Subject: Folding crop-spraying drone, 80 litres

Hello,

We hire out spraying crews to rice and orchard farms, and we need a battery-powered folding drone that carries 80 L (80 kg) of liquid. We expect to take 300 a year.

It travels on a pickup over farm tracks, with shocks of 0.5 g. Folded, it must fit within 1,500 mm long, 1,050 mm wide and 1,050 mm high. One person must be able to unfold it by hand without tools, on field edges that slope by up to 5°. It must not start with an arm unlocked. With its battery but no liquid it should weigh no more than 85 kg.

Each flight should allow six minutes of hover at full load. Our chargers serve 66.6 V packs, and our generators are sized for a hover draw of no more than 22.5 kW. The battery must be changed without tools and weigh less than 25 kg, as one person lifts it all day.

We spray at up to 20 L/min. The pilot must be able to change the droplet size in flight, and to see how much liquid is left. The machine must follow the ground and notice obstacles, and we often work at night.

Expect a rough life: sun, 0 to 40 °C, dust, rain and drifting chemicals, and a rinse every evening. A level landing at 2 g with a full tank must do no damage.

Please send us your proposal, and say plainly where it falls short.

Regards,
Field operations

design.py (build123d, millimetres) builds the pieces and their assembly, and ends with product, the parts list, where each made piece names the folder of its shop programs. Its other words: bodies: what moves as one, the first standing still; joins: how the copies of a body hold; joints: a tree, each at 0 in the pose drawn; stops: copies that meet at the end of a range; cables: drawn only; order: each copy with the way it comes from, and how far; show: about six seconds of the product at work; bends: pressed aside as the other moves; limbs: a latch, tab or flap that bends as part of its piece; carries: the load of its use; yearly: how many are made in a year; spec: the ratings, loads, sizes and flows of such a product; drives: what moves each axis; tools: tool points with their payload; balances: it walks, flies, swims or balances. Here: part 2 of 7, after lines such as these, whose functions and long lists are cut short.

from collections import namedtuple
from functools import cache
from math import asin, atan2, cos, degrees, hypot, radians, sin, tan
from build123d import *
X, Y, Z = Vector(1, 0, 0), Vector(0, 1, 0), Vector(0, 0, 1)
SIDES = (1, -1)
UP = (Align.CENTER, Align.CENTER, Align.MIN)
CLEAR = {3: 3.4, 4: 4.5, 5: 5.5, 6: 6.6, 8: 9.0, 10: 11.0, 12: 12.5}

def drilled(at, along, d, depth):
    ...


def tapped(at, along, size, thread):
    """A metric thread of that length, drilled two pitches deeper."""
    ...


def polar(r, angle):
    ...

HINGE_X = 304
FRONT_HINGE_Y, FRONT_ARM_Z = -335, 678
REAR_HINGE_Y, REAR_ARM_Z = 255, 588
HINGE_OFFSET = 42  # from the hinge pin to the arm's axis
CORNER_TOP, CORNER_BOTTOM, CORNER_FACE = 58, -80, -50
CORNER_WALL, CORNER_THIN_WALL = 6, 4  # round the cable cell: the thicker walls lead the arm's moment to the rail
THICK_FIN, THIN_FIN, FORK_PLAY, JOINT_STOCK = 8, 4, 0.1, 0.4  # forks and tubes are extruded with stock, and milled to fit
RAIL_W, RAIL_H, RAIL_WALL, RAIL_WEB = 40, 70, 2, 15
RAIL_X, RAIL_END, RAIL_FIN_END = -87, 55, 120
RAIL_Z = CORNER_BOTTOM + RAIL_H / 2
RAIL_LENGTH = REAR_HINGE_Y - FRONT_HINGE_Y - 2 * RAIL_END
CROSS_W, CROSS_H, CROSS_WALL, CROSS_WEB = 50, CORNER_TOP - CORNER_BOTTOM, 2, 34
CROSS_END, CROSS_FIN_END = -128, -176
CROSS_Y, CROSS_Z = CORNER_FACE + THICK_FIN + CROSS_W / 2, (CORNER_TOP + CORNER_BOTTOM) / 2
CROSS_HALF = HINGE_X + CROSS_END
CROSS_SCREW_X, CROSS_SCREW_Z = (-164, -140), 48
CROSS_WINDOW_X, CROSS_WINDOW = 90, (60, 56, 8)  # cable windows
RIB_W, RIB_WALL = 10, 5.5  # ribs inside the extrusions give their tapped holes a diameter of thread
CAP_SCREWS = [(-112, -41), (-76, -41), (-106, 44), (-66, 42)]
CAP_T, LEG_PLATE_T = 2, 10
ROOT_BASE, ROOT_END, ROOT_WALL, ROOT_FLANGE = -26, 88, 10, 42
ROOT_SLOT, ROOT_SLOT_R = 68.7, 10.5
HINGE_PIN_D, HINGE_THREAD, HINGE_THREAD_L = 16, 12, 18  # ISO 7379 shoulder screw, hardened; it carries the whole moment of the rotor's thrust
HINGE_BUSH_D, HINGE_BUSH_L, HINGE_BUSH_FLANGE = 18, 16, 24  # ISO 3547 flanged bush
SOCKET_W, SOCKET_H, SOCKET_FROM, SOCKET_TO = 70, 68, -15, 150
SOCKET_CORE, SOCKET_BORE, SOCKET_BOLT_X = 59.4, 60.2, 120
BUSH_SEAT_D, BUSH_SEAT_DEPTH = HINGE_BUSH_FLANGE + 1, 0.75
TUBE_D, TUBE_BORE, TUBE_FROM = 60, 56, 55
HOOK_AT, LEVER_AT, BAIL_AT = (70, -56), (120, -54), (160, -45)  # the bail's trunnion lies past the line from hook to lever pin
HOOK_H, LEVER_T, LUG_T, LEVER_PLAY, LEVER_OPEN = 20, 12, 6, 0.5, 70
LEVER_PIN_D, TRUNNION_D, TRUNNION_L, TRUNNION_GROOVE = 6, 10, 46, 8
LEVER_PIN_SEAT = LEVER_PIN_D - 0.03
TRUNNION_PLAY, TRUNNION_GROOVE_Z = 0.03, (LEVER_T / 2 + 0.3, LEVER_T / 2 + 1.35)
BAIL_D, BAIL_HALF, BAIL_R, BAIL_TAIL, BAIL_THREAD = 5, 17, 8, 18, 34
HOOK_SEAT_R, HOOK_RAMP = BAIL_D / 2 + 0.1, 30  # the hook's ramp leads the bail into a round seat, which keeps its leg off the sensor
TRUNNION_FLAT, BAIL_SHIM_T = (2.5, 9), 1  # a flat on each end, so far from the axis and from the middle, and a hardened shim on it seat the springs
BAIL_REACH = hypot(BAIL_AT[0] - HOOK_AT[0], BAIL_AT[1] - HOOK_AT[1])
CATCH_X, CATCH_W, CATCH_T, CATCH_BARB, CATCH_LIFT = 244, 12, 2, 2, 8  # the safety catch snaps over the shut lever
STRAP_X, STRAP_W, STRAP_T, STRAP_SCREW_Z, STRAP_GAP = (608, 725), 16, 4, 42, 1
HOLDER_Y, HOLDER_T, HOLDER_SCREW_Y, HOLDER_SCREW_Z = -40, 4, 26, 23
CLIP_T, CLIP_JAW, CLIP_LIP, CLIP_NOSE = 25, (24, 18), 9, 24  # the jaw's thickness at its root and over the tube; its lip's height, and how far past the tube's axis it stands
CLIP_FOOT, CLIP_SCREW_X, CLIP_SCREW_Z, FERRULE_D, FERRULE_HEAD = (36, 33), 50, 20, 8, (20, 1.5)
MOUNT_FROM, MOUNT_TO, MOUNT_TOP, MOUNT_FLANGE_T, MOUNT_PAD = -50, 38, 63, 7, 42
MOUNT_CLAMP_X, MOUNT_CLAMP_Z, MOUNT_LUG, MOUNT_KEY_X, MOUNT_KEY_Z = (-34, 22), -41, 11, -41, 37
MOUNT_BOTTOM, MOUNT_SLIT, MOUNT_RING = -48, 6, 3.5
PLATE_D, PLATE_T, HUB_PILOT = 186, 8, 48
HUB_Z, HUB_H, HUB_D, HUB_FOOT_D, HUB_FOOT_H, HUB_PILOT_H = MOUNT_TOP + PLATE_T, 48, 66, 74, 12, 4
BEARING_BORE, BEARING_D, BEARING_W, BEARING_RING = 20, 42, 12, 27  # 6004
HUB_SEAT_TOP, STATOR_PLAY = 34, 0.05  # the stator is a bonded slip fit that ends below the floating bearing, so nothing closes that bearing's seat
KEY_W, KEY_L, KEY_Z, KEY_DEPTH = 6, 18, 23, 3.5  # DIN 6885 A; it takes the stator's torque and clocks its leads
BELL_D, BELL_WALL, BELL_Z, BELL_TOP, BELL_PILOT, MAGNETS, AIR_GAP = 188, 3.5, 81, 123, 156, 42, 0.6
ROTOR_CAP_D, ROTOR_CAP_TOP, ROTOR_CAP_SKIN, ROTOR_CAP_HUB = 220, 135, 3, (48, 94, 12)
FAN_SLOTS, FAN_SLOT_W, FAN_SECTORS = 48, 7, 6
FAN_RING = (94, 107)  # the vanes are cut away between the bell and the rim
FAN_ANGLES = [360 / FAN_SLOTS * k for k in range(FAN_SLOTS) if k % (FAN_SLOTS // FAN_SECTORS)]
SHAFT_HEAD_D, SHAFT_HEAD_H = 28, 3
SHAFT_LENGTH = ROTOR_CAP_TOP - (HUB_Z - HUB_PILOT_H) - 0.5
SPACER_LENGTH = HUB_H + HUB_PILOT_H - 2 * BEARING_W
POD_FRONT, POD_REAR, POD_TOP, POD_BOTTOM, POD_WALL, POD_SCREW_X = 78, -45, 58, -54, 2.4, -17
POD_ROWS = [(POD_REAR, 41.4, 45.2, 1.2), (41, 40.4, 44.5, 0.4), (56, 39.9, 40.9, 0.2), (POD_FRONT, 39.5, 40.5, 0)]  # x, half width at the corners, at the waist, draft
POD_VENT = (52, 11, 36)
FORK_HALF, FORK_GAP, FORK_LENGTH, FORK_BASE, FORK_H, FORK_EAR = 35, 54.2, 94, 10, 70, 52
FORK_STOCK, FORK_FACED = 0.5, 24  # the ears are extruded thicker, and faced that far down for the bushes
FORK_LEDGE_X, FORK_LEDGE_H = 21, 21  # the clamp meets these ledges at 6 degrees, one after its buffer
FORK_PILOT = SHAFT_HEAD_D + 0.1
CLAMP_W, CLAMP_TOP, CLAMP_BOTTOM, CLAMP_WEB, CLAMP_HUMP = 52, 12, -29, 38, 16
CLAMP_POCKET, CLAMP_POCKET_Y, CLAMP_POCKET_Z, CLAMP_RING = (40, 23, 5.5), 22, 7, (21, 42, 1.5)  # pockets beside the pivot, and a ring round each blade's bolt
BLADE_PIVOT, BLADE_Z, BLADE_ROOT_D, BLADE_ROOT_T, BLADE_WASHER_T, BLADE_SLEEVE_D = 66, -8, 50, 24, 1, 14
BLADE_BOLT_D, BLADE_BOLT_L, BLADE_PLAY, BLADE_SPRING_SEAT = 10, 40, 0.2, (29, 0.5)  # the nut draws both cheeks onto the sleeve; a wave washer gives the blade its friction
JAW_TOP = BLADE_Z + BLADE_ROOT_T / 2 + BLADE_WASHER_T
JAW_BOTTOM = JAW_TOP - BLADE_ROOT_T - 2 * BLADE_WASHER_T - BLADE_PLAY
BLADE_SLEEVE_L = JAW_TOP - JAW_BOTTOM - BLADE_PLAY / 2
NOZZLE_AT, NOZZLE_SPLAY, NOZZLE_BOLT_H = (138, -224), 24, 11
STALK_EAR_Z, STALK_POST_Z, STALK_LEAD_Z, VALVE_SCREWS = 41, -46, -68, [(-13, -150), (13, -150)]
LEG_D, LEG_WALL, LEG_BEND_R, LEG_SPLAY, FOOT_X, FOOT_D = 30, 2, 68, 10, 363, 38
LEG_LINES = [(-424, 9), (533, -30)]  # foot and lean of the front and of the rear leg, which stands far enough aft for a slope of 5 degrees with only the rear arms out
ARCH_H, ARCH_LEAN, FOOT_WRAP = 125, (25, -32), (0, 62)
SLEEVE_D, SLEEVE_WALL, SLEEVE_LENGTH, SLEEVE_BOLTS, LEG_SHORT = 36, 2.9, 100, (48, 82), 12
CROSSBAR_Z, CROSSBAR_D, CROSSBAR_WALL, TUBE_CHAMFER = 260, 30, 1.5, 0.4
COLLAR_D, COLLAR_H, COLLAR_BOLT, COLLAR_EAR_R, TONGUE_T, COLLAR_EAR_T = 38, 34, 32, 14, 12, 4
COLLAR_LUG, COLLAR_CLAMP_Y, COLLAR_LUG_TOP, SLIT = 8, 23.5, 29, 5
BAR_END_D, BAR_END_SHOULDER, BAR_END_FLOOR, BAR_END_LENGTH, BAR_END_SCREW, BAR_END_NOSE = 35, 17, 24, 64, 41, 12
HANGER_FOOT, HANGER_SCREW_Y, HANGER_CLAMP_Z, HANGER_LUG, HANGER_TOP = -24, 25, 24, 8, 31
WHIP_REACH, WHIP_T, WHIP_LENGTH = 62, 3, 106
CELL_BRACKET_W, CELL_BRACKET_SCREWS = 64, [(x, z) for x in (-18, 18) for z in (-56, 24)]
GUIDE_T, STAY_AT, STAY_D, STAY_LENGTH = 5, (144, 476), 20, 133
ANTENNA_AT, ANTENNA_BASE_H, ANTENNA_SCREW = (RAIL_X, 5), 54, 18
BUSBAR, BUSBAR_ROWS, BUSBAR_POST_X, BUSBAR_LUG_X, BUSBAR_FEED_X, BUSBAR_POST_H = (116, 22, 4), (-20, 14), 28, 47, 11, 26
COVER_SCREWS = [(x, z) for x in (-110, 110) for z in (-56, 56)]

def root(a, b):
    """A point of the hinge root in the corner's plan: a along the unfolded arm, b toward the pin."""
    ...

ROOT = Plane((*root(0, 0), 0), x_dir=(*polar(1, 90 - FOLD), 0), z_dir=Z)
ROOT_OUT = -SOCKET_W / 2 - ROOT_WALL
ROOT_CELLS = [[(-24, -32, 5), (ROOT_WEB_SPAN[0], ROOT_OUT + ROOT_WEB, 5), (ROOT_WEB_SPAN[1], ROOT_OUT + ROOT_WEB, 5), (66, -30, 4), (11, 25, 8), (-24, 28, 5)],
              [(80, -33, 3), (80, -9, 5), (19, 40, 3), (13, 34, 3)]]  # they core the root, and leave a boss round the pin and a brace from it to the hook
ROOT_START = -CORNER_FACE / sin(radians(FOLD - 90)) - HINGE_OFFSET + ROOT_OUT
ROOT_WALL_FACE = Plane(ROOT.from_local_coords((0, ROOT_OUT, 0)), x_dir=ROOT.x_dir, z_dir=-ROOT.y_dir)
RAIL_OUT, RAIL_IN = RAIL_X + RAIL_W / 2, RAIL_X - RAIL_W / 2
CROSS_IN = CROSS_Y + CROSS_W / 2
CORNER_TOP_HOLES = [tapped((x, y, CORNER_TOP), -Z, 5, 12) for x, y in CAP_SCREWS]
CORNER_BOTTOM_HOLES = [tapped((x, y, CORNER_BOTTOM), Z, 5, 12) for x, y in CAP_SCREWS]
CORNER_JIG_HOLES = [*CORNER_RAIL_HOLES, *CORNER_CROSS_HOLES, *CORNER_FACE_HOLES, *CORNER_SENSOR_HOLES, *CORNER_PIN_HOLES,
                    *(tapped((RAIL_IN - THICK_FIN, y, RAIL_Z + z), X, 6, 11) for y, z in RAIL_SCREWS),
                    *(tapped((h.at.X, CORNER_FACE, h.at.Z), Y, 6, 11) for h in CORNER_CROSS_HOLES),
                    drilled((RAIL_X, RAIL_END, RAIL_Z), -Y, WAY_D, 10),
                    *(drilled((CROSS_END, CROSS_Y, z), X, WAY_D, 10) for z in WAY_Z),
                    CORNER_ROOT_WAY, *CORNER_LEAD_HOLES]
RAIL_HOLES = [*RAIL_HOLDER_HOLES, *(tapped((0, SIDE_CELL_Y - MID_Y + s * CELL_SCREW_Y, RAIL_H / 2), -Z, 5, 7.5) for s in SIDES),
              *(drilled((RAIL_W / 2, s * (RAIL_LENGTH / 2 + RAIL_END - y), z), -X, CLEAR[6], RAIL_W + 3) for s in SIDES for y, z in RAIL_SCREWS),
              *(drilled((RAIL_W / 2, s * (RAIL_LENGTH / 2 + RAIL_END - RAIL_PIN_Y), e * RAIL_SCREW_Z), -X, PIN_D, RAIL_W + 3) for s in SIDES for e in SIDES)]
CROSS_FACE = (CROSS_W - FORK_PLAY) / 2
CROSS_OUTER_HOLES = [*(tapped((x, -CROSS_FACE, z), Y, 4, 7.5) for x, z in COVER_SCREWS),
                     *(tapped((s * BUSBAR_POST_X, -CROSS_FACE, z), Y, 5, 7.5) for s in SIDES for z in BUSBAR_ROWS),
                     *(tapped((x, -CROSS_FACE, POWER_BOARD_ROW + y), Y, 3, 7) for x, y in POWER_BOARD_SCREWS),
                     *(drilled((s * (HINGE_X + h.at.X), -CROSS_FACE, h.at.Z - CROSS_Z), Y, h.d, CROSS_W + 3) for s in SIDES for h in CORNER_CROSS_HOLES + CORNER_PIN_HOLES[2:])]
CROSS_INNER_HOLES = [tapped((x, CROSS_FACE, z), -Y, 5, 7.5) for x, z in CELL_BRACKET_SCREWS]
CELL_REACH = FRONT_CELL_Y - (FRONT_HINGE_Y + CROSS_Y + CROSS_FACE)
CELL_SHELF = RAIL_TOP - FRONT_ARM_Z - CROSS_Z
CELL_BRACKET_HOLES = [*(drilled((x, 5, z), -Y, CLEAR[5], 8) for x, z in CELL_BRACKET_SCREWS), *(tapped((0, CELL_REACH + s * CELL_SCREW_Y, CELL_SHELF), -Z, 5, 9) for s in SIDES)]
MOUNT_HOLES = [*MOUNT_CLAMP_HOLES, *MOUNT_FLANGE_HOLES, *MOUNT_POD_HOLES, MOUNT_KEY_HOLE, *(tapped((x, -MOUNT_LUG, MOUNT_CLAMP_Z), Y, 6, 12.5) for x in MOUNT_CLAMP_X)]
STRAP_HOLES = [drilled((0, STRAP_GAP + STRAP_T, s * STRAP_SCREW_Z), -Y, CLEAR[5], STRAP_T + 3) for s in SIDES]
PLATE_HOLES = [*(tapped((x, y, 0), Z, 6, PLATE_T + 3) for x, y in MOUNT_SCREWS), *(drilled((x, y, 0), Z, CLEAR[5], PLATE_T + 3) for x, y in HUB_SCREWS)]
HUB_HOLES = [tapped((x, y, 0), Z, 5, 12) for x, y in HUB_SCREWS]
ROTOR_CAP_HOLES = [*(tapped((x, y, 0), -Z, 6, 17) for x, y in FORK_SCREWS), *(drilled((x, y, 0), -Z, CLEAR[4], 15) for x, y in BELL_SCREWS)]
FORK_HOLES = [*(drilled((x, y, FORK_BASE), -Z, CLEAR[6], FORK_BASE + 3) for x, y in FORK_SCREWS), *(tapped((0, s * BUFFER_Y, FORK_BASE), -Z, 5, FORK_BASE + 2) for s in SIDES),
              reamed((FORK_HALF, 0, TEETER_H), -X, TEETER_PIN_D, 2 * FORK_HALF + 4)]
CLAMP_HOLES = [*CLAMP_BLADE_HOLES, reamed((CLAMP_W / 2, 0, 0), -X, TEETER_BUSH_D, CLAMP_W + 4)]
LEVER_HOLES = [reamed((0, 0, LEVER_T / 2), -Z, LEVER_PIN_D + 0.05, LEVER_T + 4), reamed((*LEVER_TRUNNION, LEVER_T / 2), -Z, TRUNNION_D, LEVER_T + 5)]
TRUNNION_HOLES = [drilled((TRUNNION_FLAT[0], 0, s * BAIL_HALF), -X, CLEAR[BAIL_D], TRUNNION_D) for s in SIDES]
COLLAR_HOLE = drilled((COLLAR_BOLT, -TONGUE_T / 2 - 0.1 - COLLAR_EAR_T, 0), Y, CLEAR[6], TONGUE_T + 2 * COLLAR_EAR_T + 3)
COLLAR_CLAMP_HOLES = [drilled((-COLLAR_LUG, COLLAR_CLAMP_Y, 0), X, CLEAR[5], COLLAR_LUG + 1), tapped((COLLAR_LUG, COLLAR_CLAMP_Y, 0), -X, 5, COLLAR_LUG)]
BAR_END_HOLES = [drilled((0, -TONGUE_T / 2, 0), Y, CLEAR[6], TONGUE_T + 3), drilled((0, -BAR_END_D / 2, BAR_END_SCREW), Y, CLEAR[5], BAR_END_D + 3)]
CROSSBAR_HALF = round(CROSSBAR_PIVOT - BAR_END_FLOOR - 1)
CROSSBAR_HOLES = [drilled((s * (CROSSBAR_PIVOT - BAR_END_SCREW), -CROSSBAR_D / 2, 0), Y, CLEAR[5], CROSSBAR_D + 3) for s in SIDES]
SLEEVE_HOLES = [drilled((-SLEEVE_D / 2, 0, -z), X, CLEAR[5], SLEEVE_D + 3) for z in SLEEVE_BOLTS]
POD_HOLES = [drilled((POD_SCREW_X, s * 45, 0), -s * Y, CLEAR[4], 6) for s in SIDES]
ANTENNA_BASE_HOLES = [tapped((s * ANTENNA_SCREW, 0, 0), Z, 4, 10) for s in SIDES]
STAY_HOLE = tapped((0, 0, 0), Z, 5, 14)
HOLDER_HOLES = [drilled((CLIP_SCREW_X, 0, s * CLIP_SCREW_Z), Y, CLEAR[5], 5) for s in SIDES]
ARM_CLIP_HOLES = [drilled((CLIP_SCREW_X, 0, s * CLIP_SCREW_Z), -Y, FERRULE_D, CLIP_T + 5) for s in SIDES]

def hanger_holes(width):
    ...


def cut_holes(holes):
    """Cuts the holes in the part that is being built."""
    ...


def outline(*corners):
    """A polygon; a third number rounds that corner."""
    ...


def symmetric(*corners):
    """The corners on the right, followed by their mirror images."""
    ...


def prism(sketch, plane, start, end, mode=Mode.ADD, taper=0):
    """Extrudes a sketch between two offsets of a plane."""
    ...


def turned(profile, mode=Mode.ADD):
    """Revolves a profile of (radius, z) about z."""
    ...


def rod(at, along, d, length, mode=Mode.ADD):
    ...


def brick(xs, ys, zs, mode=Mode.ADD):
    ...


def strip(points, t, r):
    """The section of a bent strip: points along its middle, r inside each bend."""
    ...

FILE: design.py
# Frame
def corner_section(stock=0, thin_stock=0):
    """The extrusion: a fork for the crossmember, a fork for the rail, the cored hinge root with its hook, and a cell for the cables. The stock lies inside the thick and the thin fins."""
    hook_a, hook_b = HOOK_AT[0] + BAIL_D / 2, HOOK_AT[1] - HOOK_SEAT_R
    seat_a = hook_a + HOOK_SEAT_R * (tan(radians(45 + HOOK_RAMP / 2)) - 1)
    ramp_a = seat_a - (ROOT_OUT - hook_b) * tan(radians(HOOK_RAMP))
    lead, cross_out = 0.8, CORNER_FACE + THICK_FIN
    ramp, thin_ramp = 4 * (lead + stock), 4 * (lead + thin_stock)
    rail_fork = [(RAIL_OUT + lead, RAIL_FIN_END), (RAIL_OUT - thin_stock, RAIL_FIN_END - thin_ramp), (RAIL_OUT - thin_stock, RAIL_END),
                 (RAIL_IN + stock, RAIL_END), (RAIL_IN + stock, RAIL_FIN_END - ramp), (RAIL_IN - lead, RAIL_FIN_END)]
    cross_fork = [(CROSS_FIN_END, CROSS_IN + lead), (CROSS_FIN_END + thin_ramp, CROSS_IN - thin_stock), (CROSS_END, CROSS_IN - thin_stock),
                  (CROSS_END, cross_out + stock), (CROSS_FIN_END + ramp, cross_out + stock), (CROSS_FIN_END, cross_out - lead)]
    inner, front, rear, back = CROSS_END + CORNER_THIN_WALL, CORNER_FACE + CORNER_THIN_WALL, RAIL_END - CORNER_WALL, ROOT_BASE - CORNER_WALL
    cable_cell = [(inner, -35, 3), (-107, -35, 4), (-106, front, 3), (-82, front, 3), (-81, -35, 4), (*root(back, -33), 3), (*root(back, 45), 3), (-54, 41, 3), (-63, 35, 4), (-71, 37, 4),
                  (-72, rear, 3), (-101, rear, 3), (-101, 39, 4), (-109, 36, 3), (inner, 8, 5)]  # it leaves a boss round each screw
    with BuildSketch() as section:
        add(outline((CROSS_FIN_END, CORNER_FACE, 1), (*root(ROOT_START, ROOT_OUT), 6), (*root(ramp_a, ROOT_OUT), 2), (*root(seat_a, hook_b), HOOK_SEAT_R), (*root(hook_a - 5, hook_b), 1),
                    (*root(hook_a - 5, hook_b - 5.4), 2), (*root(ROOT_END, hook_b - 5.4), 8), (*root(ROOT_END, -5), 8), (*root(7, HINGE_OFFSET + 18), 17), (*root(ROOT_BASE, HINGE_OFFSET + 11), 10),
                    (RAIL_OUT + THIN_FIN, RAIL_END - 3, 4), (RAIL_OUT + THIN_FIN, RAIL_FIN_END, 1), *rail_fork, (RAIL_IN - THICK_FIN, RAIL_FIN_END, 1), (RAIL_IN - THICK_FIN, 36, 10),
                    (CROSS_END, CROSS_IN + THIN_FIN, 4), (CROSS_FIN_END, CROSS_IN + THIN_FIN, 1), *cross_fork))
        add(outline(*cable_cell), mode=Mode.SUBTRACT)
        for cell in ROOT_CELLS:
            add(outline(*[(*root(a, b), r) for a, b, r in cell]), mode=Mode.SUBTRACT)
    return section.sketch


@cache
def make_corner(side=1):
    with BuildPart() as corner:
        prism(corner_section(), Plane.XY, CORNER_BOTTOM, CORNER_TOP)
        brick((RAIL_IN - 20, RAIL_OUT + 20), (RAIL_END, RAIL_FIN_END), (RAIL_Z + RAIL_H / 2, CORNER_TOP), Mode.SUBTRACT)
        prism(outline((ROOT_BASE, -SOCKET_W / 2, 8.5), (120, -SOCKET_W / 2), (120, 80), (ROOT_BASE, 80)), ROOT, CORNER_BOTTOM, -ROOT_FLANGE, Mode.SUBTRACT)
        prism(outline((ROOT_BASE, -ROOT_SLOT / 2, ROOT_SLOT_R), (120, -ROOT_SLOT / 2), (120, ROOT_SLOT / 2), (ROOT_BASE, ROOT_SLOT / 2, ROOT_SLOT_R)), ROOT_WALL_FACE, -ROOT_WALL, -130, Mode.SUBTRACT)
        prism(outline((-6, CORNER_BOTTOM), (100, CORNER_BOTTOM), (100, -ROOT_FLANGE), (ROOT_END - 8, -ROOT_FLANGE, 10)), ROOT_WALL_FACE, -ROOT_WALL, 30, Mode.SUBTRACT)  # gusset
        for z in (HOOK_H / 2, -HOOK_H / 2 - 80):
            prism(outline((55, z), (100, z), (100, z + 80), (55, z + 80)), ROOT_WALL_FACE, 0, 30, Mode.SUBTRACT)
        rod((0, 0, CORNER_TOP), -Z, HINGE_PIN_D, CORNER_TOP + ROOT_FLANGE, Mode.SUBTRACT)
        cut_holes([*CORNER_JIG_HOLES, *CORNER_TOP_HOLES, *CORNER_BOTTOM_HOLES])
        if side < 0:
            mirror(about=Plane.YZ, mode=Mode.REPLACE)
    return corner.part


def box_section(w, h, wall, web, side_ribs, top_rib=False):
    """A hollow extrusion with two webs, which keep the screws from crushing it; cables run in its middle cell."""
    with BuildSketch() as section:
        RectangleRounded(w - FORK_PLAY + 2 * JOINT_STOCK, h, 2)
        RectangleRounded(w - FORK_PLAY - 2 * wall, 2 * web - 2, 1.5, mode=Mode.SUBTRACT)
        with Locations(*[(0, s * (web + 1 + h / 2 - wall) / 2) for s in SIDES]):
            RectangleRounded(w - FORK_PLAY - 2 * wall, h / 2 - wall - web - 1, 1.5, mode=Mode.SUBTRACT)
        for side, z, width in side_ribs:
            with Locations((side * (w - FORK_PLAY - RIB_WALL) / 2, z)):
                RectangleRounded(RIB_WALL, width, 1)
        if top_rib:
            with Locations((0, (h - RIB_WALL) / 2)):
                RectangleRounded(RIB_W, RIB_WALL, 1)
    return section.sketch


def wide_rib(side, up, h, web):
    """A rib from the web to the rim."""
    return side, up * (web + h / 2 - 1) / 2, h / 2 - web


def rail_section():
    return box_section(RAIL_W, RAIL_H, RAIL_WALL, RAIL_WEB, [wide_rib(s, up, RAIL_H, RAIL_WEB) for s in SIDES for up in SIDES], top_rib=True)


def cross_section():
    outer, inner = (min(z for _, z in COVER_SCREWS), *BUSBAR_ROWS), {z for _, z in CELL_BRACKET_SCREWS}
    board_rib = wide_rib(-1, 1, CROSS_H, CROSS_WEB)  # under the power board
    return box_section(CROSS_W, CROSS_H, CROSS_WALL, CROSS_WEB, [board_rib, *((s, z, RIB_W) for s, rows in ((-1, outer), (1, inner)) for z in sorted(rows))])


def make_side_rail():
    with BuildPart() as rail:
        prism(rail_section(), Plane.XZ, -RAIL_LENGTH / 2, RAIL_LENGTH / 2)
        Box(RAIL_W - FORK_PLAY, RAIL_LENGTH, RAIL_H, mode=Mode.INTERSECT)
        cut_holes(RAIL_HOLES)
    return rail.part


def make_crossmember():
    with BuildPart() as member:
        prism(cross_section(), Plane.YZ, -CROSS_HALF, CROSS_HALF)
        Box(2 * CROSS_HALF, 2 * CROSS_FACE, CROSS_H, mode=Mode.INTERSECT)
        with BuildSketch(Plane.XZ.offset(CROSS_FACE)):
            with Locations(*[(s * CROSS_WINDOW_X, 0) for s in SIDES]):
                RectangleRounded(*CROSS_WINDOW)
        extrude(amount=-RIB_WALL, mode=Mode.SUBTRACT)
        cut_holes([*CROSS_OUTER_HOLES, *CROSS_INNER_HOLES])
    return member.part


def corner_plate(corners, t, holes=()):
    with BuildPart() as plate:
        with BuildSketch():
            add(outline(*corners))
            with Locations(*CAP_SCREWS):
                Circle(CLEAR[5] / 2, mode=Mode.SUBTRACT)
            for x, y, d in holes:
                with Locations((x, y)):
                    Circle(d / 2, mode=Mode.SUBTRACT)
        extrude(amount=t / 2, both=True)
    return plate.part


CELL_COVER = [(-127, -50, 4), (-68, -50, 6), (-12, 6, 6), (-7, 30, 10), (-22, 44, 10), (-62, 53, 6), (-115, 53, 4), (-115, 36, 6), (-127, 12, 6)]


def make_front_cap():
    x, y = ANTENNA_AT
    corners = [CELL_COVER[0], (*root(ROOT_START, ROOT_OUT), 6), (*root(ROOT_END, ROOT_OUT), 4), (*root(ROOT_END, -5), 8), (*root(27, 44), 2), (*root(12, 26), 8), (*root(-13, 26), 8),
               (*root(-17, HINGE_OFFSET + 12), 2), (*root(ROOT_BASE, HINGE_OFFSET + 11), 4), *CELL_COVER[-4:]]
    return corner_plate(corners, CAP_T, [(x, y, 26), *[(x + s * ANTENNA_SCREW, y, CLEAR[4]) for s in SIDES]])


def make_rear_cap():
    return corner_plate(CELL_COVER, CAP_T)


def make_leg_plate(end):
    """It leaves 4 of land or more round the sleeve for a fillet weld of 2.5. The rear one holds the hinge's nut in a slot, as the leaning leg bars a spanner."""
    slot = NUT[HINGE_THREAD][0] / 2 + 0.15
    flank, point = slot * tan(radians(30)) + 0.2, slot / cos(radians(30)) + 0.2
    front = [(-66, -50, 6), (-24, -20, 20), (-11, 8, 14), (-32, 34, 14), (-62, 53, 6)]
    rear = [(-68, -50, 6), (-20, -slot - 8, 6), (6, -slot - 8, 3), (6, -slot, 1), (-flank, -slot), (-point, 0), (-flank, slot), (6, slot, 1), (6, 24, 8), (-14, 45, 14), (-62, 53, 6)]
    return corner_plate([CELL_COVER[0], *(front, rear)[end], *CELL_COVER[-3:]], LEG_PLATE_T, [(RAIL_X, 0, 14)])


ANTENNA_BASE_PROFILE = [(12, 0), (25, 0), (25, 10), (30, 14), (30, ANTENNA_BASE_H - 12), (24, ANTENNA_BASE_H), (6, ANTENNA_BASE_H), (6, ANTENNA_BASE_H - 14), (12, ANTENNA_BASE_H - 14)]
ANTENNA_BODY_D, ANTENNA_RIB = 52, 9


def make_antenna_base():
    with BuildPart() as base:
        turned(ANTENNA_BASE_PROFILE)
        with BuildSketch():  # a rib is left on each side
            Circle(ANTENNA_BODY_D / 2)
            Rectangle(2 * ANTENNA_BODY_D, ANTENNA_RIB)
            fillet([v for v in vertices() if abs(v.X) < ANTENNA_BODY_D / 2], 6.5)
        extrude(amount=ANTENNA_BASE_H, mode=Mode.INTERSECT)
        cut_holes(ANTENNA_BASE_HOLES)
    return base.part


def make_holder_bracket():
    """Origin on the rail's outer face, midway between the two arms."""
    with BuildPart() as bracket:
        prism(strip([(HOLDER_T / 2, 42), (HOLDER_T / 2, HOLDER_T / 2), (68, HOLDER_T / 2)], HOLDER_T, 4), Plane.XY, -33, 33)
        cut_holes([*HOLDER_HOLES, *(drilled((HOLDER_T, HOLDER_SCREW_Y, s * HOLDER_SCREW_Z), -X, CLEAR[5], 5) for s in SIDES)])
    return bracket.part


CLIP_REACH, CLIP_HALF = HINGE_OFFSET - RAIL_OUT + FORK_PLAY / 2, (FRONT_ARM_Z - REAR_ARM_Z) / 2
CLIP_BACK, CLIP_RIM = CLIP_REACH - TUBE_D / 2 - CLIP_JAW[0], CLIP_HALF + TUBE_D / 2 + CLIP_JAW[1]


def clip_section():
    x, seat, top, (start, foot) = CLIP_REACH, CLIP_HALF - TUBE_D / 2, CLIP_HALF + TUBE_D / 2, CLIP_FOOT
    lip, nose = top - CLIP_LIP, x + CLIP_NOSE
    side = [(start, foot, 6), (CLIP_BACK, foot, 6), (CLIP_BACK, CLIP_RIM, 52), (nose + 15, CLIP_RIM, 12), (nose + 15, top + 1, 2), (nose + 1, lip, 3), (x, lip), (x, seat), (nose, seat, 10), (nose + 10, seat - 5, 4)]
    with BuildSketch() as section:
        add(outline(*[(u, -z, *more) for u, z, *more in side], *reversed(side)))
        with Locations(*[(x, s * CLIP_HALF) for s in SIDES]):
            Circle(TUBE_D / 2, mode=Mode.SUBTRACT)
        fillet([v for v in vertices() if abs(abs(v.Y) - lip) < 0.01 and v.X < nose - 1], 2)
    return section.sketch


def make_arm_clip():
    """Polyether TPU, 70 Shore D, 450 MPa. Each folded arm snaps in under a stiff jaw, and leaves it at about 300 N (170 when wet or hot); the 0.5 g of road transport pulls with 125 N."""
    with BuildPart() as clip:
        prism(clip_section(), Plane.XZ, 0, CLIP_T)
        cut_holes(ARM_CLIP_HOLES)
    return clip.part


def cell_bracket_section():
    with BuildSketch() as section:
        add(outline((0, -66, 1), (5, -66, 1), (5, -48, 2), (CELL_REACH + 24, CELL_SHELF - 6, 2), (CELL_REACH + 44, CELL_SHELF - 6, 1), (CELL_REACH + 44, CELL_SHELF, 1), (5, CELL_SHELF, 2), (5, 34, 1), (0, 34, 1)))
        add(outline((5, -43, 2), (CELL_REACH + 12, CELL_SHELF - 6, 2), (5, CELL_SHELF - 6, 2)), mode=Mode.SUBTRACT)
    return section.sketch


def make_cell_bracket():
    with BuildPart() as bracket:
        prism(cell_bracket_section(), Plane.YZ, -CELL_BRACKET_W / 2, CELL_BRACKET_W / 2)
        cut_holes(CELL_BRACKET_HOLES)
    return bracket.part


def make_tank_guide():
    z = FRONT_ARM_Z + CROSS_Z - CROSS_SCREW_Z
    with BuildPart() as guide:
        with BuildSketch(Plane.XZ):
            add(outline((134, 466, 3), (154, 466, 3), (154, 520, 4), (174, 532, 3), (174, z + 11, 3), (130, z + 11, 3), (130, 590, 6), (134, 570, 6)))
            with Locations(*[(HINGE_X + x, z) for x in CROSS_SCREW_X]):
                Circle(CLEAR[6] / 2, mode=Mode.SUBTRACT)
            with Locations(STAY_AT, (STAY_AT[0], STAY_AT[1] + 13)):
                Circle(CLEAR[5] / 2, mode=Mode.SUBTRACT)
        extrude(amount=GUIDE_T / 2, both=True)
    return guide.part


def make_tank_stay():  # stops the tank from swinging forward
    with BuildPart() as stay:
        Cylinder(STAY_D / 2, STAY_LENGTH, align=UP)
        cut_holes([STAY_HOLE])
    return stay.part


# Landing gear
def leg_plane(side):
    return Plane((side * FOOT_X, 0, FOOT_D / 2), x_dir=Y, z_dir=(cos(radians(LEG_SPLAY)), 0, side * sin(radians(LEG_SPLAY))))


def leg_point(end, rise):
    foot, lean = LEG_LINES[end]
    return Vector(foot + rise * tan(radians(lean)), rise)


def leg_way(end):
    return (leg_point(end, 1) - leg_point(end, 0)).normalized()


def leg_top(end):
    """Where the leg's axis meets its plate, in the leaning plane."""
    z = (FRONT_ARM_Z + CORNER_BOTTOM, REAR_ARM_Z - CORNER_TOP)[end] - LEG_PLATE_T
    return leg_point(end, (z - FOOT_D / 2) / cos(radians(LEG_SPLAY)))


def sleeve_plane(side, end):
    lean, way = leg_plane(side), leg_way(end)
    return Plane(lean.from_local_coords(leg_top(end)), x_dir=lean.x_dir * way.Y - lean.y_dir * way.X, z_dir=lean.x_dir * way.X + lean.y_dir * way.Y)


def sleeve_mitre(side, end):
    """The vertical, as the sleeve sees it."""
    plane = sleeve_plane(side, end)
    return Vector(plane.x_dir.Z, plane.y_dir.Z, plane.z_dir.Z)


def foot_centre(end):
    return leg_point(end, LEG_BEND_R) + X * SIDES[end] * LEG_BEND_R / cos(radians(LEG_LINES[end][1]))


def arch_point(end, rise):
    """A point on the flank of the arch, which is tangent to that foot's bend."""
    lean = radians(ARCH_LEAN[end])
    return Vector(foot_centre(end).X + SIDES[end] * LEG_BEND_R / cos(lean) + (rise - LEG_BEND_R) * tan(lean), rise)


def leg_holes(top, way, across):
    return [drilled(top - way * z - across * LEG_D / 2, across, CLEAR[5], LEG_D + 3) for z in SLEEVE_BOLTS]


# The skid runs from the toe, where it is mitred and TIG-welded to the front leg, over its arch and up the rear leg.
TOE, TOE_MITRE, TOE_STOCK = leg_point(0, 0), (90 + LEG_LINES[0][1]) / 2, 20
HEEL_RISE = (arch_point(1, 0).X - leg_point(1, 0).X) / (tan(radians(LEG_LINES[1][1])) - tan(radians(ARCH_LEAN[1])))
LEG_PATH = [TOE - X * TOE_STOCK, arch_point(0, 0), arch_point(0, ARCH_H), arch_point(1, ARCH_H), leg_point(1, HEEL_RISE), leg_top(1) - leg_way(1) * LEG_SHORT]
LEG_HOLES = leg_holes(leg_top(1), leg_way(1), leg_way(1).cross(Z))
# Drains for the anodising bath, under the rubber feet
LEG_DRAINS = [drilled(foot_centre(end) + (*polar(LEG_BEND_R, s * sum(FOOT_WRAP) / 2 - 90), LEG_D / 2), -Z, CLEAR[5], LEG_D + 3) for end, s in enumerate(SIDES)]
FRONT_LEG_TOP = (leg_top(0) - TOE).length
FRONT_LEG_HOLES = leg_holes(Z * FRONT_LEG_TOP, Z, X)


def bent(points, radius, d, bore=0):
    """Sweeps a round section along a polyline with rounded corners."""
    with BuildPart() as piece:
        with BuildLine() as path:
            FilletPolyline(*points, radius=radius)
        with BuildSketch(Plane(points[0], z_dir=Vector(points[1]) - Vector(points[0]))):
            Circle(d / 2)
            if bore:
                Circle(bore / 2, mode=Mode.SUBTRACT)
        sweep(path=path.wire())
    return piece.part


def toe_waste(half):
    """What the mitre takes off the skid, within half of its axis."""
    slant = half * tan(radians(TOE_MITRE))
    return [(TOE.X - slant, -half), (TOE.X + slant, half), (TOE.X - 2 * slant, half), (TOE.X - 2 * slant, -half)]


def make_landing_frame():
    with BuildPart() as frame:
        add(bent(LEG_PATH, LEG_BEND_R, LEG_D, LEG_D - 2 * LEG_WALL))
        top = frame.faces().filter_by(GeomType.PLANE).sort_by_distance(LEG_PATH[-1])[0]
        chamfer(top.outer_wire().edges(), TUBE_CHAMFER)
        prism(outline(*toe_waste(LEG_D)), Plane.XY, -LEG_D, LEG_D, Mode.SUBTRACT)
        cut_holes(LEG_HOLES + LEG_DRAINS)
    return frame.part


def make_front_leg():
    """Origin in the toe; x points aft."""
    with BuildPart() as leg:
        rod((0, 0, -TOE_STOCK), Z, LEG_D, TOE_STOCK + FRONT_LEG_TOP - LEG_SHORT)
        chamfer(leg.edges().sort_by(Axis.Z)[-1], TUBE_CHAMFER)
        rod((0, 0, -TOE_STOCK), Z, LEG_D - 2 * LEG_WALL, FRONT_LEG_TOP + TOE_STOCK, Mode.SUBTRACT)
        split(bisect_by=Plane.XY.rotated((0, -TOE_MITRE, 0)))
        cut_holes(FRONT_LEG_HOLES)
    return leg.part


def make_leg_sleeve(side, end):
    with BuildPart() as sleeve:
        turned([(SLEEVE_D / 2 - SLEEVE_WALL, -SLEEVE_LENGTH), (SLEEVE_D / 2, -SLEEVE_LENGTH), (SLEEVE_D / 2, 20), (SLEEVE_D / 2 - SLEEVE_WALL, 20)])
        split(bisect_by=Plane((0, 0, 0), z_dir=sleeve_mitre(side, end)), keep=Keep.BOTTOM)
        cut_holes(SLEEVE_HOLES)
    return sleeve.part


def collar_section():
    with BuildSketch() as section:
        Circle(COLLAR_D / 2)
        Rectangle(COLLAR_BOLT + COLLAR_EAR_R, TONGUE_T + 0.2 + 2 * COLLAR_EAR_T, align=(Align.MIN, Align.CENTER))
        add(outline(*symmetric((COLLAR_LUG, 0), (COLLAR_LUG, COLLAR_LUG_TOP, 2))))
        Circle(LEG_D / 2 + 0.05, mode=Mode.SUBTRACT)
        with Locations((COLLAR_D / 2 - 1, 0)):
            Rectangle(60, TONGUE_T + 0.2, align=(Align.MIN, Align.CENTER), mode=Mode.SUBTRACT)
    return section.sketch

def make_leg_collar():
    tip, h = COLLAR_BOLT + COLLAR_EAR_R, COLLAR_H / 2
    with BuildPart() as collar:
        prism(collar_section(), Plane.XY, -h, h)
        prism(outline((-30, -h), (20, -h), (tip, -COLLAR_EAR_R + 2, 11), (tip, COLLAR_EAR_R - 2, 11), (20, h), (-30, h)), Plane.XZ, -30, 30, Mode.INTERSECT)
        brick((-SLIT / 2, SLIT / 2), (0, COLLAR_LUG_TOP), (-h, h), Mode.SUBTRACT)
        cut_holes([COLLAR_HOLE, *COLLAR_CLAMP_HOLES])
    return collar.part


BAR_END_PROFILE = [(0, -BAR_END_NOSE), (9, -BAR_END_NOSE), (BAR_END_D / 2, 6), (BAR_END_D / 2, BAR_END_LENGTH - 1), (BAR_END_D / 2 - 1, BAR_END_LENGTH),
                   (CROSSBAR_D / 2 + 0.4, BAR_END_LENGTH), (CROSSBAR_D / 2 + 0.1, BAR_END_LENGTH - 0.5), (CROSSBAR_D / 2 + 0.1, BAR_END_FLOOR), (0, BAR_END_FLOOR)]


def make_crossbar_end():
    with BuildPart() as end:
        turned(BAR_END_PROFILE)
        for s in SIDES:
            brick((-20, 20), (s * TONGUE_T / 2, s * 20), (-BAR_END_NOSE, BAR_END_SHOULDER), Mode.SUBTRACT)
        cut_holes(BAR_END_HOLES)
    return end.part


def make_crossbar():
    with BuildPart() as bar:
        rod((-CROSSBAR_HALF, 0, 0), X, CROSSBAR_D, 2 * CROSSBAR_HALF)
        chamfer(bar.edges().filter_by(GeomType.CIRCLE), TUBE_CHAMFER)
        rod((-CROSSBAR_HALF, 0, 0), X, CROSSBAR_D - 2 * CROSSBAR_WALL, 2 * CROSSBAR_HALF, Mode.SUBTRACT)
        cut_holes(CROSSBAR_HOLES)
    return bar.part


def hanger_section():
    """A collar with a foot, for the radar and the lamp."""
    with BuildSketch() as section:
        Circle(CROSSBAR_D / 2 + 4)
        add(outline(*symmetric((HANGER_SCREW_Y + 6, HANGER_FOOT, 1), (HANGER_SCREW_Y + 6, HANGER_FOOT + 5, 1), (11, HANGER_FOOT + 5, 1.5), (11, 0), (HANGER_LUG, 10), (HANGER_LUG, HANGER_TOP, 3))))
        Circle(CROSSBAR_D / 2 + 0.05, mode=Mode.SUBTRACT)
    return section.sketch


def make_hanger(width, drill=True):
    with BuildPart() as hanger:
        prism(hanger_section(), Plane.YZ, -width / 2, width / 2)
        brick((-width / 2, width / 2), (-SLIT / 2, SLIT / 2), (0, HANGER_TOP), Mode.SUBTRACT)
        if drill:
            cut_holes(hanger_holes(width))
    return hanger.part


def make_whip_strip():
    with BuildPart() as part:
        with BuildSketch():
            with Locations((WHIP_REACH / 2, 0)):
                SlotCenterToCenter(WHIP_REACH, 18)
            with Locations((0, 0), (WHIP_REACH, 0)):
                Circle(CLEAR[5] / 2, mode=Mode.SUBTRACT)
        extrude(amount=WHIP_T)
    return part.part


# Arm
LUG_IN = (LEVER_T + LEVER_PLAY) / 2


def socket_section():
    w, h = SOCKET_W / 2, SOCKET_H / 2
    with BuildSketch() as section:
        add(outline((-w, -h, 21), (HINGE_OFFSET + 15, -h, 1), (HINGE_OFFSET + 15, h, 1), (-w, h, 21)))
        with Locations(*[(-w, s * (LUG_IN + LUG_T / 2)) for s in SIDES]):
            Rectangle(-LEVER_AT[1] + 9 - w, LUG_T, align=(Align.MAX, Align.CENTER))
        Circle(SOCKET_CORE / 2, mode=Mode.SUBTRACT)
    return section.sketch


def make_arm_socket():
    w, (px, py) = SOCKET_W / 2, LEVER_AT
    with BuildPart() as socket:
        prism(socket_section(), Plane.YZ, SOCKET_FROM, SOCKET_TO)
        prism(outline((SOCKET_FROM, -w + 2.5), (SOCKET_FROM + 14, -w), (px - 19, -w, 8.5), (px - 8, py - 9, 8), (px + 8, py - 9, 8), (px + 19, -w, 8.5), (SOCKET_TO, -w), (SOCKET_TO, w),
                      (28, w, 8.5), (6, HINGE_OFFSET + 15, 14), (SOCKET_FROM, HINGE_OFFSET + 15, 14)), Plane.XY, -SOCKET_H, SOCKET_H, Mode.INTERSECT)
        rod((TUBE_FROM, 0, 0), X, SOCKET_BORE, SOCKET_TO - TUBE_FROM, Mode.SUBTRACT)
        for (x, y), d in (((0, HINGE_OFFSET), HINGE_BUSH_D), (LEVER_AT, LEVER_PIN_SEAT), ((SOCKET_BOLT_X, 0), CLEAR[6])):
            rod((x, y, -SOCKET_H / 2), Z, d, SOCKET_H, Mode.SUBTRACT)
        for s in SIDES:
            rod((0, HINGE_OFFSET, s * SOCKET_H / 2), -s * Z, BUSH_SEAT_D, BUSH_SEAT_DEPTH, Mode.SUBTRACT)
    return socket.part


def make_latch_lever():
    """Origin on its pin. Shut, its pad lies on the socket; open, its heel does."""
    gap, heel, heel_r = -LEVER_AT[1] - SOCKET_W / 2, 17, 5
    with BuildPart() as lever:
        with BuildSketch():
            add(outline((-10, -10, 9), (52, -8, 40), (100, 4, 60), (150, 2, 30), (172, -8, 3), (176, -1, 3), (152, 11, 30), (100, 15, 60), (52, 21, 20), (33, 20, 3), (28, 17, 1), (26, gap, 1), (15, gap, 3), (-10, 6, 9)))
            with Locations(Rot(0, 0, 180 - degrees(asin((gap - heel_r) / heel)) + LEVER_OPEN) * Pos(heel / 2, 0)):
                SlotCenterToCenter(heel, 2 * heel_r)
        extrude(amount=LEVER_T / 2, both=True)
        cut_holes(LEVER_HOLES)
    return lever.part


def make_trunnion():
    with BuildPart() as trunnion:
        Cylinder(TRUNNION_D / 2 - TRUNNION_PLAY, TRUNNION_L)
        chamfer(trunnion.edges().filter_by(GeomType.CIRCLE), 0.5)
        for s in SIDES:
            inner, outer = (s * z for z in TRUNNION_GROOVE_Z)
            turned([(TRUNNION_GROOVE / 2, inner), (TRUNNION_D, inner), (TRUNNION_D, outer), (TRUNNION_GROOVE / 2, outer)], Mode.SUBTRACT)
            brick((TRUNNION_FLAT[0], TRUNNION_D), (-TRUNNION_D, TRUNNION_D), (s * TRUNNION_FLAT[1], s * TRUNNION_L), Mode.SUBTRACT)
        cut_holes(TRUNNION_HOLES)
    return trunnion.part


BAIL_PATH = [Vector(BAIL_TAIL, 0, -BAIL_HALF), Vector(-BAIL_REACH, 0, -BAIL_HALF), Vector(-BAIL_REACH, 0, BAIL_HALF), Vector(BAIL_TAIL, 0, BAIL_HALF)]


def make_bail():
    """Both legs are threaded M5. The lock nuts set each stack from 7.2 to 6.3, which is 1.6 kN in all; dead centre adds 0.4 of the 0.7 that is left, and 0.3 of wear leaves 1.1 kN."""
    with BuildPart() as bail:
        add(bent(BAIL_PATH, BAIL_R, BAIL_D))
    return bail.part


CATCH_Z, CATCH_HOOK = LEVER_T / 2 + 1, -52
CATCH_ROOT = -(TUBE_D / 2 + 2.5)


def catch_skin():
    top, tip = CATCH_Z + CATCH_T, CATCH_HOOK - 7
    with BuildSketch() as section:
        Circle(TUBE_D / 2 + 3)
        add(outline((-25, CATCH_Z), (CATCH_HOOK, CATCH_Z, 0.4), (CATCH_HOOK, LEVER_T / 2 - CATCH_BARB), (CATCH_HOOK - 1, LEVER_T / 2 - CATCH_BARB), (tip, CATCH_Z + 0.4), (tip - 6, top + 1.4),
                    (tip - 5, top + 3.2), (tip + 1, top, 3), (-25, top)))
    with BuildPart() as skin:
        prism(section.sketch, Plane.YZ, 0, CATCH_W, taper=0.6)
    return skin.part


def make_latch_catch():
    """The lever's edge lifts its ramp and falls in behind the barb; a thumb lifts the tab to open."""
    with BuildPart() as catch:
        add(catch_skin())
        with Locations(Plane.YZ):
            Cone(TUBE_D / 2 + 0.17, TUBE_D / 2 + 0.05, CATCH_W, align=UP, mode=Mode.SUBTRACT)
    return catch.part


def strap_section():
    with BuildSketch() as section:
        Circle(TUBE_D / 2 + STRAP_T)
        with Locations((STRAP_GAP + STRAP_T / 2, 0)):
            Rectangle(STRAP_T, 2 * STRAP_SCREW_Z + 14)
        Circle(TUBE_D / 2, mode=Mode.SUBTRACT)
        split(bisect_by=Plane.YZ.offset(STRAP_GAP))
    return section.sketch


def make_controller_strap(drill=True):
    with BuildPart() as strap:
        prism(strap_section(), Plane.YZ, -STRAP_W / 2, STRAP_W / 2)
        if drill:
            cut_holes(STRAP_HOLES)
    return strap.part


def mount_section():
    under = MOUNT_TOP - MOUNT_FLANGE_T
    with BuildSketch() as section:
        add(outline(*symmetric((MOUNT_LUG, MOUNT_BOTTOM, 2), (MOUNT_LUG, -20), (30, -6), (MOUNT_PAD, -6, 1), (MOUNT_PAD, 6, 1), (34, 6, 2), (31, 28, 10), (31, under, 4), (54, under, 1), (54, MOUNT_TOP, 1),
                               (26, MOUNT_TOP, 1), (26, 24, 2), (8, 30), (8, MOUNT_KEY_Z, 1))))
        Circle(TUBE_D / 2 + MOUNT_RING)
        Circle(TUBE_D / 2 + 0.05, mode=Mode.SUBTRACT)
    return section.sketch


def make_motor_mount():
    with BuildPart() as mount:
        prism(mount_section(), Plane.YZ, MOUNT_FROM, MOUNT_TO)
        brick((MOUNT_FROM, MOUNT_TO), (-MOUNT_SLIT / 2, MOUNT_SLIT / 2), (MOUNT_BOTTOM, 0), Mode.SUBTRACT)
        cut_holes(MOUNT_HOLES)
    return mount.part


def pod_skin(inset=0):
    """The pod before it is hollowed; with inset, the room in it."""
    with BuildPart() as skin:
        for x, corner, waist, draft in POD_ROWS:
            x -= inset if x != POD_REAR else 0
            top, bottom = POD_TOP + draft - inset, POD_BOTTOM - draft + inset
            with BuildSketch(Plane.YZ.offset(x)):
                add(outline(*symmetric((corner - inset, bottom, 11 - inset), (corner - inset + 0.2, -30), (waist - inset, -12), (waist - inset, 12), (corner - inset + 0.2, 30), (corner - inset, top, 11 - inset))))
        loft(ruled=True)
        chamfer(skin.faces().sort_by(Axis.X)[-1].edges(), 3 - inset * 0.58)
    return skin.part


def pod_openings():
    """Above and below, the pod is cut away for the motor's mount; no edge leans less than 4 degrees to x."""
    with BuildPart() as openings:
        prism(outline((MOUNT_TO + 7, 94), (MOUNT_TO + 3, 46, 5), (0, 43, 20), (POD_REAR, 18), (POD_REAR, 94)), Plane.XZ, -80, 80)
        prism(outline((43, -101), (29, -39, 8), (POD_REAR + 12, -34, 10), (POD_REAR, -22), (POD_REAR, -101)), Plane.XZ, -80, 80)
    return openings.part


def make_pod(drill=True):
    w, h, z = POD_VENT
    with BuildPart() as pod:
        add(pod_skin())
        add(pod_skin(POD_WALL), mode=Mode.SUBTRACT)
        add(pod_openings(), mode=Mode.SUBTRACT)
        with BuildSketch(Plane.YZ.offset(POD_FRONT)):
            with Locations((0, z)):
                SlotOverall(w, h)
        extrude(amount=-POD_WALL, mode=Mode.SUBTRACT)
        if drill:
            cut_holes(POD_HOLES)
    return pod.part


# Motor
def make_motor_plate():
    with BuildPart() as plate:
        with BuildSketch():
            Circle(PLATE_D / 2)
            with PolarLocations(0, 6):
                SlotArc(Edge.make_circle(74, start_angle=-16, end_angle=16), 24, mode=Mode.SUBTRACT)  # cooling air and phase leads
            Circle(HUB_PILOT / 2 + 0.15, mode=Mode.SUBTRACT)
        extrude(amount=PLATE_T)
        cut_holes(PLATE_HOLES)
    return plate.part


HUB_STATOR_R = (HUB_D - STATOR_PLAY) / 2
HUB_OUTSIDE = [(HUB_PILOT / 2 - 0.5, -HUB_PILOT_H), (HUB_PILOT / 2, -HUB_PILOT_H + 0.5), (HUB_PILOT / 2, 0), (HUB_FOOT_D / 2, 0), (HUB_FOOT_D / 2, HUB_FOOT_H),
               (HUB_STATOR_R, HUB_FOOT_H), (HUB_STATOR_R, HUB_SEAT_TOP), (HUB_D / 2 - 1, HUB_SEAT_TOP + 1), (26, HUB_SEAT_TOP + 1), (26, HUB_H)]
HUB_SEAT_R = BEARING_D / 2 - 0.01  # N7, as the aluminium grows when it is warm; this lower bearing carries the lift
HUB_FLOAT_R, HUB_SPRING_H = BEARING_D / 2 + 0.006, 0.6  # H7: the upper one floats on a wave spring. Both have C3 clearance
HUB_FLOOR = HUB_H - BEARING_W - HUB_SPRING_H
HUB_INSIDE = [(BEARING_D / 2 + 0.5, HUB_H), (HUB_FLOAT_R, HUB_H - 0.5), (HUB_FLOAT_R, HUB_FLOOR), (18, HUB_FLOOR), (18, BEARING_W - HUB_PILOT_H),
              (HUB_SEAT_R, BEARING_W - HUB_PILOT_H), (HUB_SEAT_R, -HUB_PILOT_H + 0.5), (BEARING_D / 2 + 0.5, -HUB_PILOT_H)]
HUB_RECESS_R, HUB_RECESS = 25, (15, 31)  # it lightens the hub between its bearings
KEY_FLOOR = Plane((0, HUB_D / 2 - KEY_DEPTH, KEY_Z), x_dir=Z, z_dir=Y)


def key_outline():
    with BuildSketch() as shape:
        SlotOverall(KEY_L, KEY_W)
    return shape.sketch


def make_stator_hub():
    with BuildPart() as hub:
        turned(HUB_OUTSIDE + HUB_INSIDE)
        rod((0, 0, HUB_RECESS[0]), Z, 2 * HUB_RECESS_R, HUB_RECESS[1] - HUB_RECESS[0], Mode.SUBTRACT)
        prism(key_outline(), KEY_FLOOR, 0, KEY_W, Mode.SUBTRACT)
        cut_holes(HUB_HOLES)
    return hub.part


SHAFT_PRESS = ROTOR_CAP_TOP - HUB_Z - HUB_H - 1
SHAFT_SEAT_R = BEARING_BORE / 2 + 0.005  # m5
SHAFT_PROFILE = [(BEARING_BORE / 2 - 0.5, -SHAFT_LENGTH), (SHAFT_SEAT_R, -SHAFT_LENGTH + 0.5), (SHAFT_SEAT_R, -SHAFT_PRESS - 1), (BEARING_BORE / 2 + 0.025, -SHAFT_PRESS),
                 (BEARING_BORE / 2 + 0.025, 0), (SHAFT_HEAD_D / 2, 0), (SHAFT_HEAD_D / 2, SHAFT_HEAD_H - 0.5), (SHAFT_HEAD_D / 2 - 0.5, SHAFT_HEAD_H)]
SHAFT_HOLE = tapped((0, 0, -SHAFT_LENGTH), Z, 8, 16)


def make_rotor_shaft():
    with BuildPart() as shaft:
        turned([(0, -SHAFT_LENGTH), *SHAFT_PROFILE, (0, SHAFT_HEAD_H)])
        cut_holes([SHAFT_HOLE])
    return shaft.part


def make_ring(outside, bore, length):
    with BuildPart() as ring:
        Cylinder(outside / 2, length, align=UP)
        Cylinder(bore / 2, length, align=UP, mode=Mode.SUBTRACT)
    return ring.part


SPACER_D, SPACER_BORE = 26, 20.4


def make_bearing_spacer():
    return make_ring(SPACER_D, SPACER_BORE, SPACER_LENGTH)


ROTOR_CAP_RIM = ROTOR_CAP_TOP - BELL_TOP
ROTOR_CAP_UNDERSIDE = [(BEARING_BORE / 2, -SHAFT_PRESS - 1), (13, -SHAFT_PRESS - 1), (13, -ROTOR_CAP_RIM - 2), (BELL_PILOT / 2 - 0.03, -ROTOR_CAP_RIM - 2),
                       (BELL_PILOT / 2 - 0.03, -ROTOR_CAP_RIM), (ROTOR_CAP_D / 2 - 2, -ROTOR_CAP_RIM), (ROTOR_CAP_D / 2, 4 - ROTOR_CAP_RIM)]
FAN_IN = BELL_PILOT / 2 - 5


def make_rotor_cap():
    """Its radial slots draw cooling air up through the windings."""
    with BuildPart() as cap:
        turned([*ROTOR_CAP_UNDERSIDE, (ROTOR_CAP_D / 2, -1), (ROTOR_CAP_D / 2 - 1, 0), (BEARING_BORE / 2 + 0.5, 0), (BEARING_BORE / 2, -0.5)])
        with BuildSketch(Plane.XY.offset(-ROTOR_CAP_SKIN)):
            Circle(FAN_IN)
            with Locations(*[Rot(0, 0, angle) * Pos(90, 0) for angle in FAN_ANGLES]):
                Rectangle(46, FAN_SLOT_W)
            RectangleRounded(*ROTOR_CAP_HUB, mode=Mode.SUBTRACT)
        extrude(amount=-20, mode=Mode.SUBTRACT)
        with BuildSketch(Plane.XY.offset(-ROTOR_CAP_SKIN)):
            Circle(FAN_RING[1])
            Circle(FAN_RING[0], mode=Mode.SUBTRACT)
        extrude(amount=-20, mode=Mode.SUBTRACT)
        cut_holes(ROTOR_CAP_HOLES)
    return cap.part


def fork_section():
    inside = FORK_GAP / 2 - FORK_STOCK
    return outline(*symmetric((FORK_HALF, 0, 1), (FORK_HALF, FORK_H), (inside + 1.5, FORK_H), (inside, FORK_H - 3), (inside, FORK_LEDGE_H, 0.5), (FORK_LEDGE_X, FORK_LEDGE_H, 1), (FORK_LEDGE_X, FORK_BASE, 0.8)))


def make_teeter_fork():
    with BuildPart() as fork:
        prism(fork_section(), Plane.XZ, -FORK_LENGTH / 2, FORK_LENGTH / 2)
        ear = outline(*symmetric((FORK_LENGTH / 2, 0), (FORK_LENGTH / 2, FORK_LEDGE_H), (FORK_EAR / 2, FORK_LEDGE_H, 6.5), (FORK_EAR / 2, FORK_H - 10, 10), (9, FORK_H, 16)))
        prism(ear, Plane.YZ, -FORK_HALF, FORK_HALF, Mode.INTERSECT)
        brick((-FORK_GAP / 2, FORK_GAP / 2), (-FORK_EAR, FORK_EAR), (FORK_H - FORK_FACED, FORK_H), Mode.SUBTRACT)
        rod((0, 0, 0), Z, FORK_PILOT, FORK_BASE, Mode.SUBTRACT)
        cut_holes(FORK_HOLES)
    return fork.part


def clamp_section():
    tip = BLADE_PIVOT + CLAMP_W / 2
    with BuildSketch() as section:
        add(outline(*symmetric((tip, CLAMP_BOTTOM), (tip, JAW_BOTTOM), (CLAMP_WEB, JAW_BOTTOM, 4.2), (CLAMP_WEB, JAW_TOP, 4.2), (tip, JAW_TOP), (tip, CLAMP_TOP),
                               (CLAMP_WEB + 12, CLAMP_TOP, 20), (CLAMP_WEB - 12, CLAMP_HUMP))))
        with Locations(*[(s * 22, BLADE_Z - 1) for s in SIDES]):
            RectangleRounded(21, 25, 4.5, mode=Mode.SUBTRACT)
    return section.sketch


def make_blade_clamp():
    with BuildPart() as clamp:
        prism(clamp_section(), Plane.YZ, -CLAMP_W / 2, CLAMP_W / 2)
        with BuildSketch():
            SlotCenterToCenter(2 * BLADE_PIVOT, CLAMP_W, rotation=90)
        extrude(amount=40, both=True, mode=Mode.INTERSECT)
        with BuildSketch(Plane.XY.offset(CLAMP_POCKET_Z)):
            with Locations(*[(0, s * CLAMP_POCKET_Y) for s in SIDES]):
                RectangleRounded(*CLAMP_POCKET)
        extrude(amount=CLAMP_HUMP, mode=Mode.SUBTRACT)
        with BuildSketch(Plane.XY.offset(CLAMP_TOP - CLAMP_RING[2])):
            with Locations(*[(0, s * BLADE_PIVOT) for s in SIDES]):
                Circle(CLAMP_RING[1] / 2)
                Circle(CLAMP_RING[0] / 2, mode=Mode.SUBTRACT)
        extrude(amount=CLAMP_HUMP, mode=Mode.SUBTRACT)
        cut_holes(CLAMP_HOLES)
    return clamp.part


BLADE_SLEEVE_BORE = BLADE_BOLT_D + 0.1


def make_blade_sleeve():
    return make_ring(BLADE_SLEEVE_D, BLADE_SLEEVE_BORE, BLADE_SLEEVE_L)


# Nozzles
def nozzle_place(end):
    """The top of a nozzle on its stalk; its inlet looks toward the fork."""
    return Rot(0, 0, 180 * (end < 0)) * Pos(NOZZLE_AT[0], 0, NOZZLE_AT[1]) * Rot(0, -NOZZLE_SPLAY, 0) * Rot(0, 0, 180)


def stalk_point(across, up):
    p = (nozzle_place(1) * Pos(-across, 0, up)).position
    return p.X, p.Z


STALK_BOLTS = [(0, STALK_POST_Z), *VALVE_SCREWS]
STALK_NOZZLE_BOLTS = [(s * stalk_point(0, NOZZLE_BOLT_H)[0], stalk_point(0, NOZZLE_BOLT_H)[1]) for s in SIDES]


def stalk_outline(inset=0):
    """Seen from the side; the room inside runs out through the nozzles' ends."""
    with BuildSketch() as side:
        add(outline(*symmetric((0, -163, 50), (*stalk_point(-18, 34), 40), stalk_point(-18, -inset * 2), stalk_point(18, -inset * 2), (*stalk_point(18, 50), 50), (20, -112, 25), (19, -10))))
        if inset:
            offset(amount=-inset)
    return side.sketch
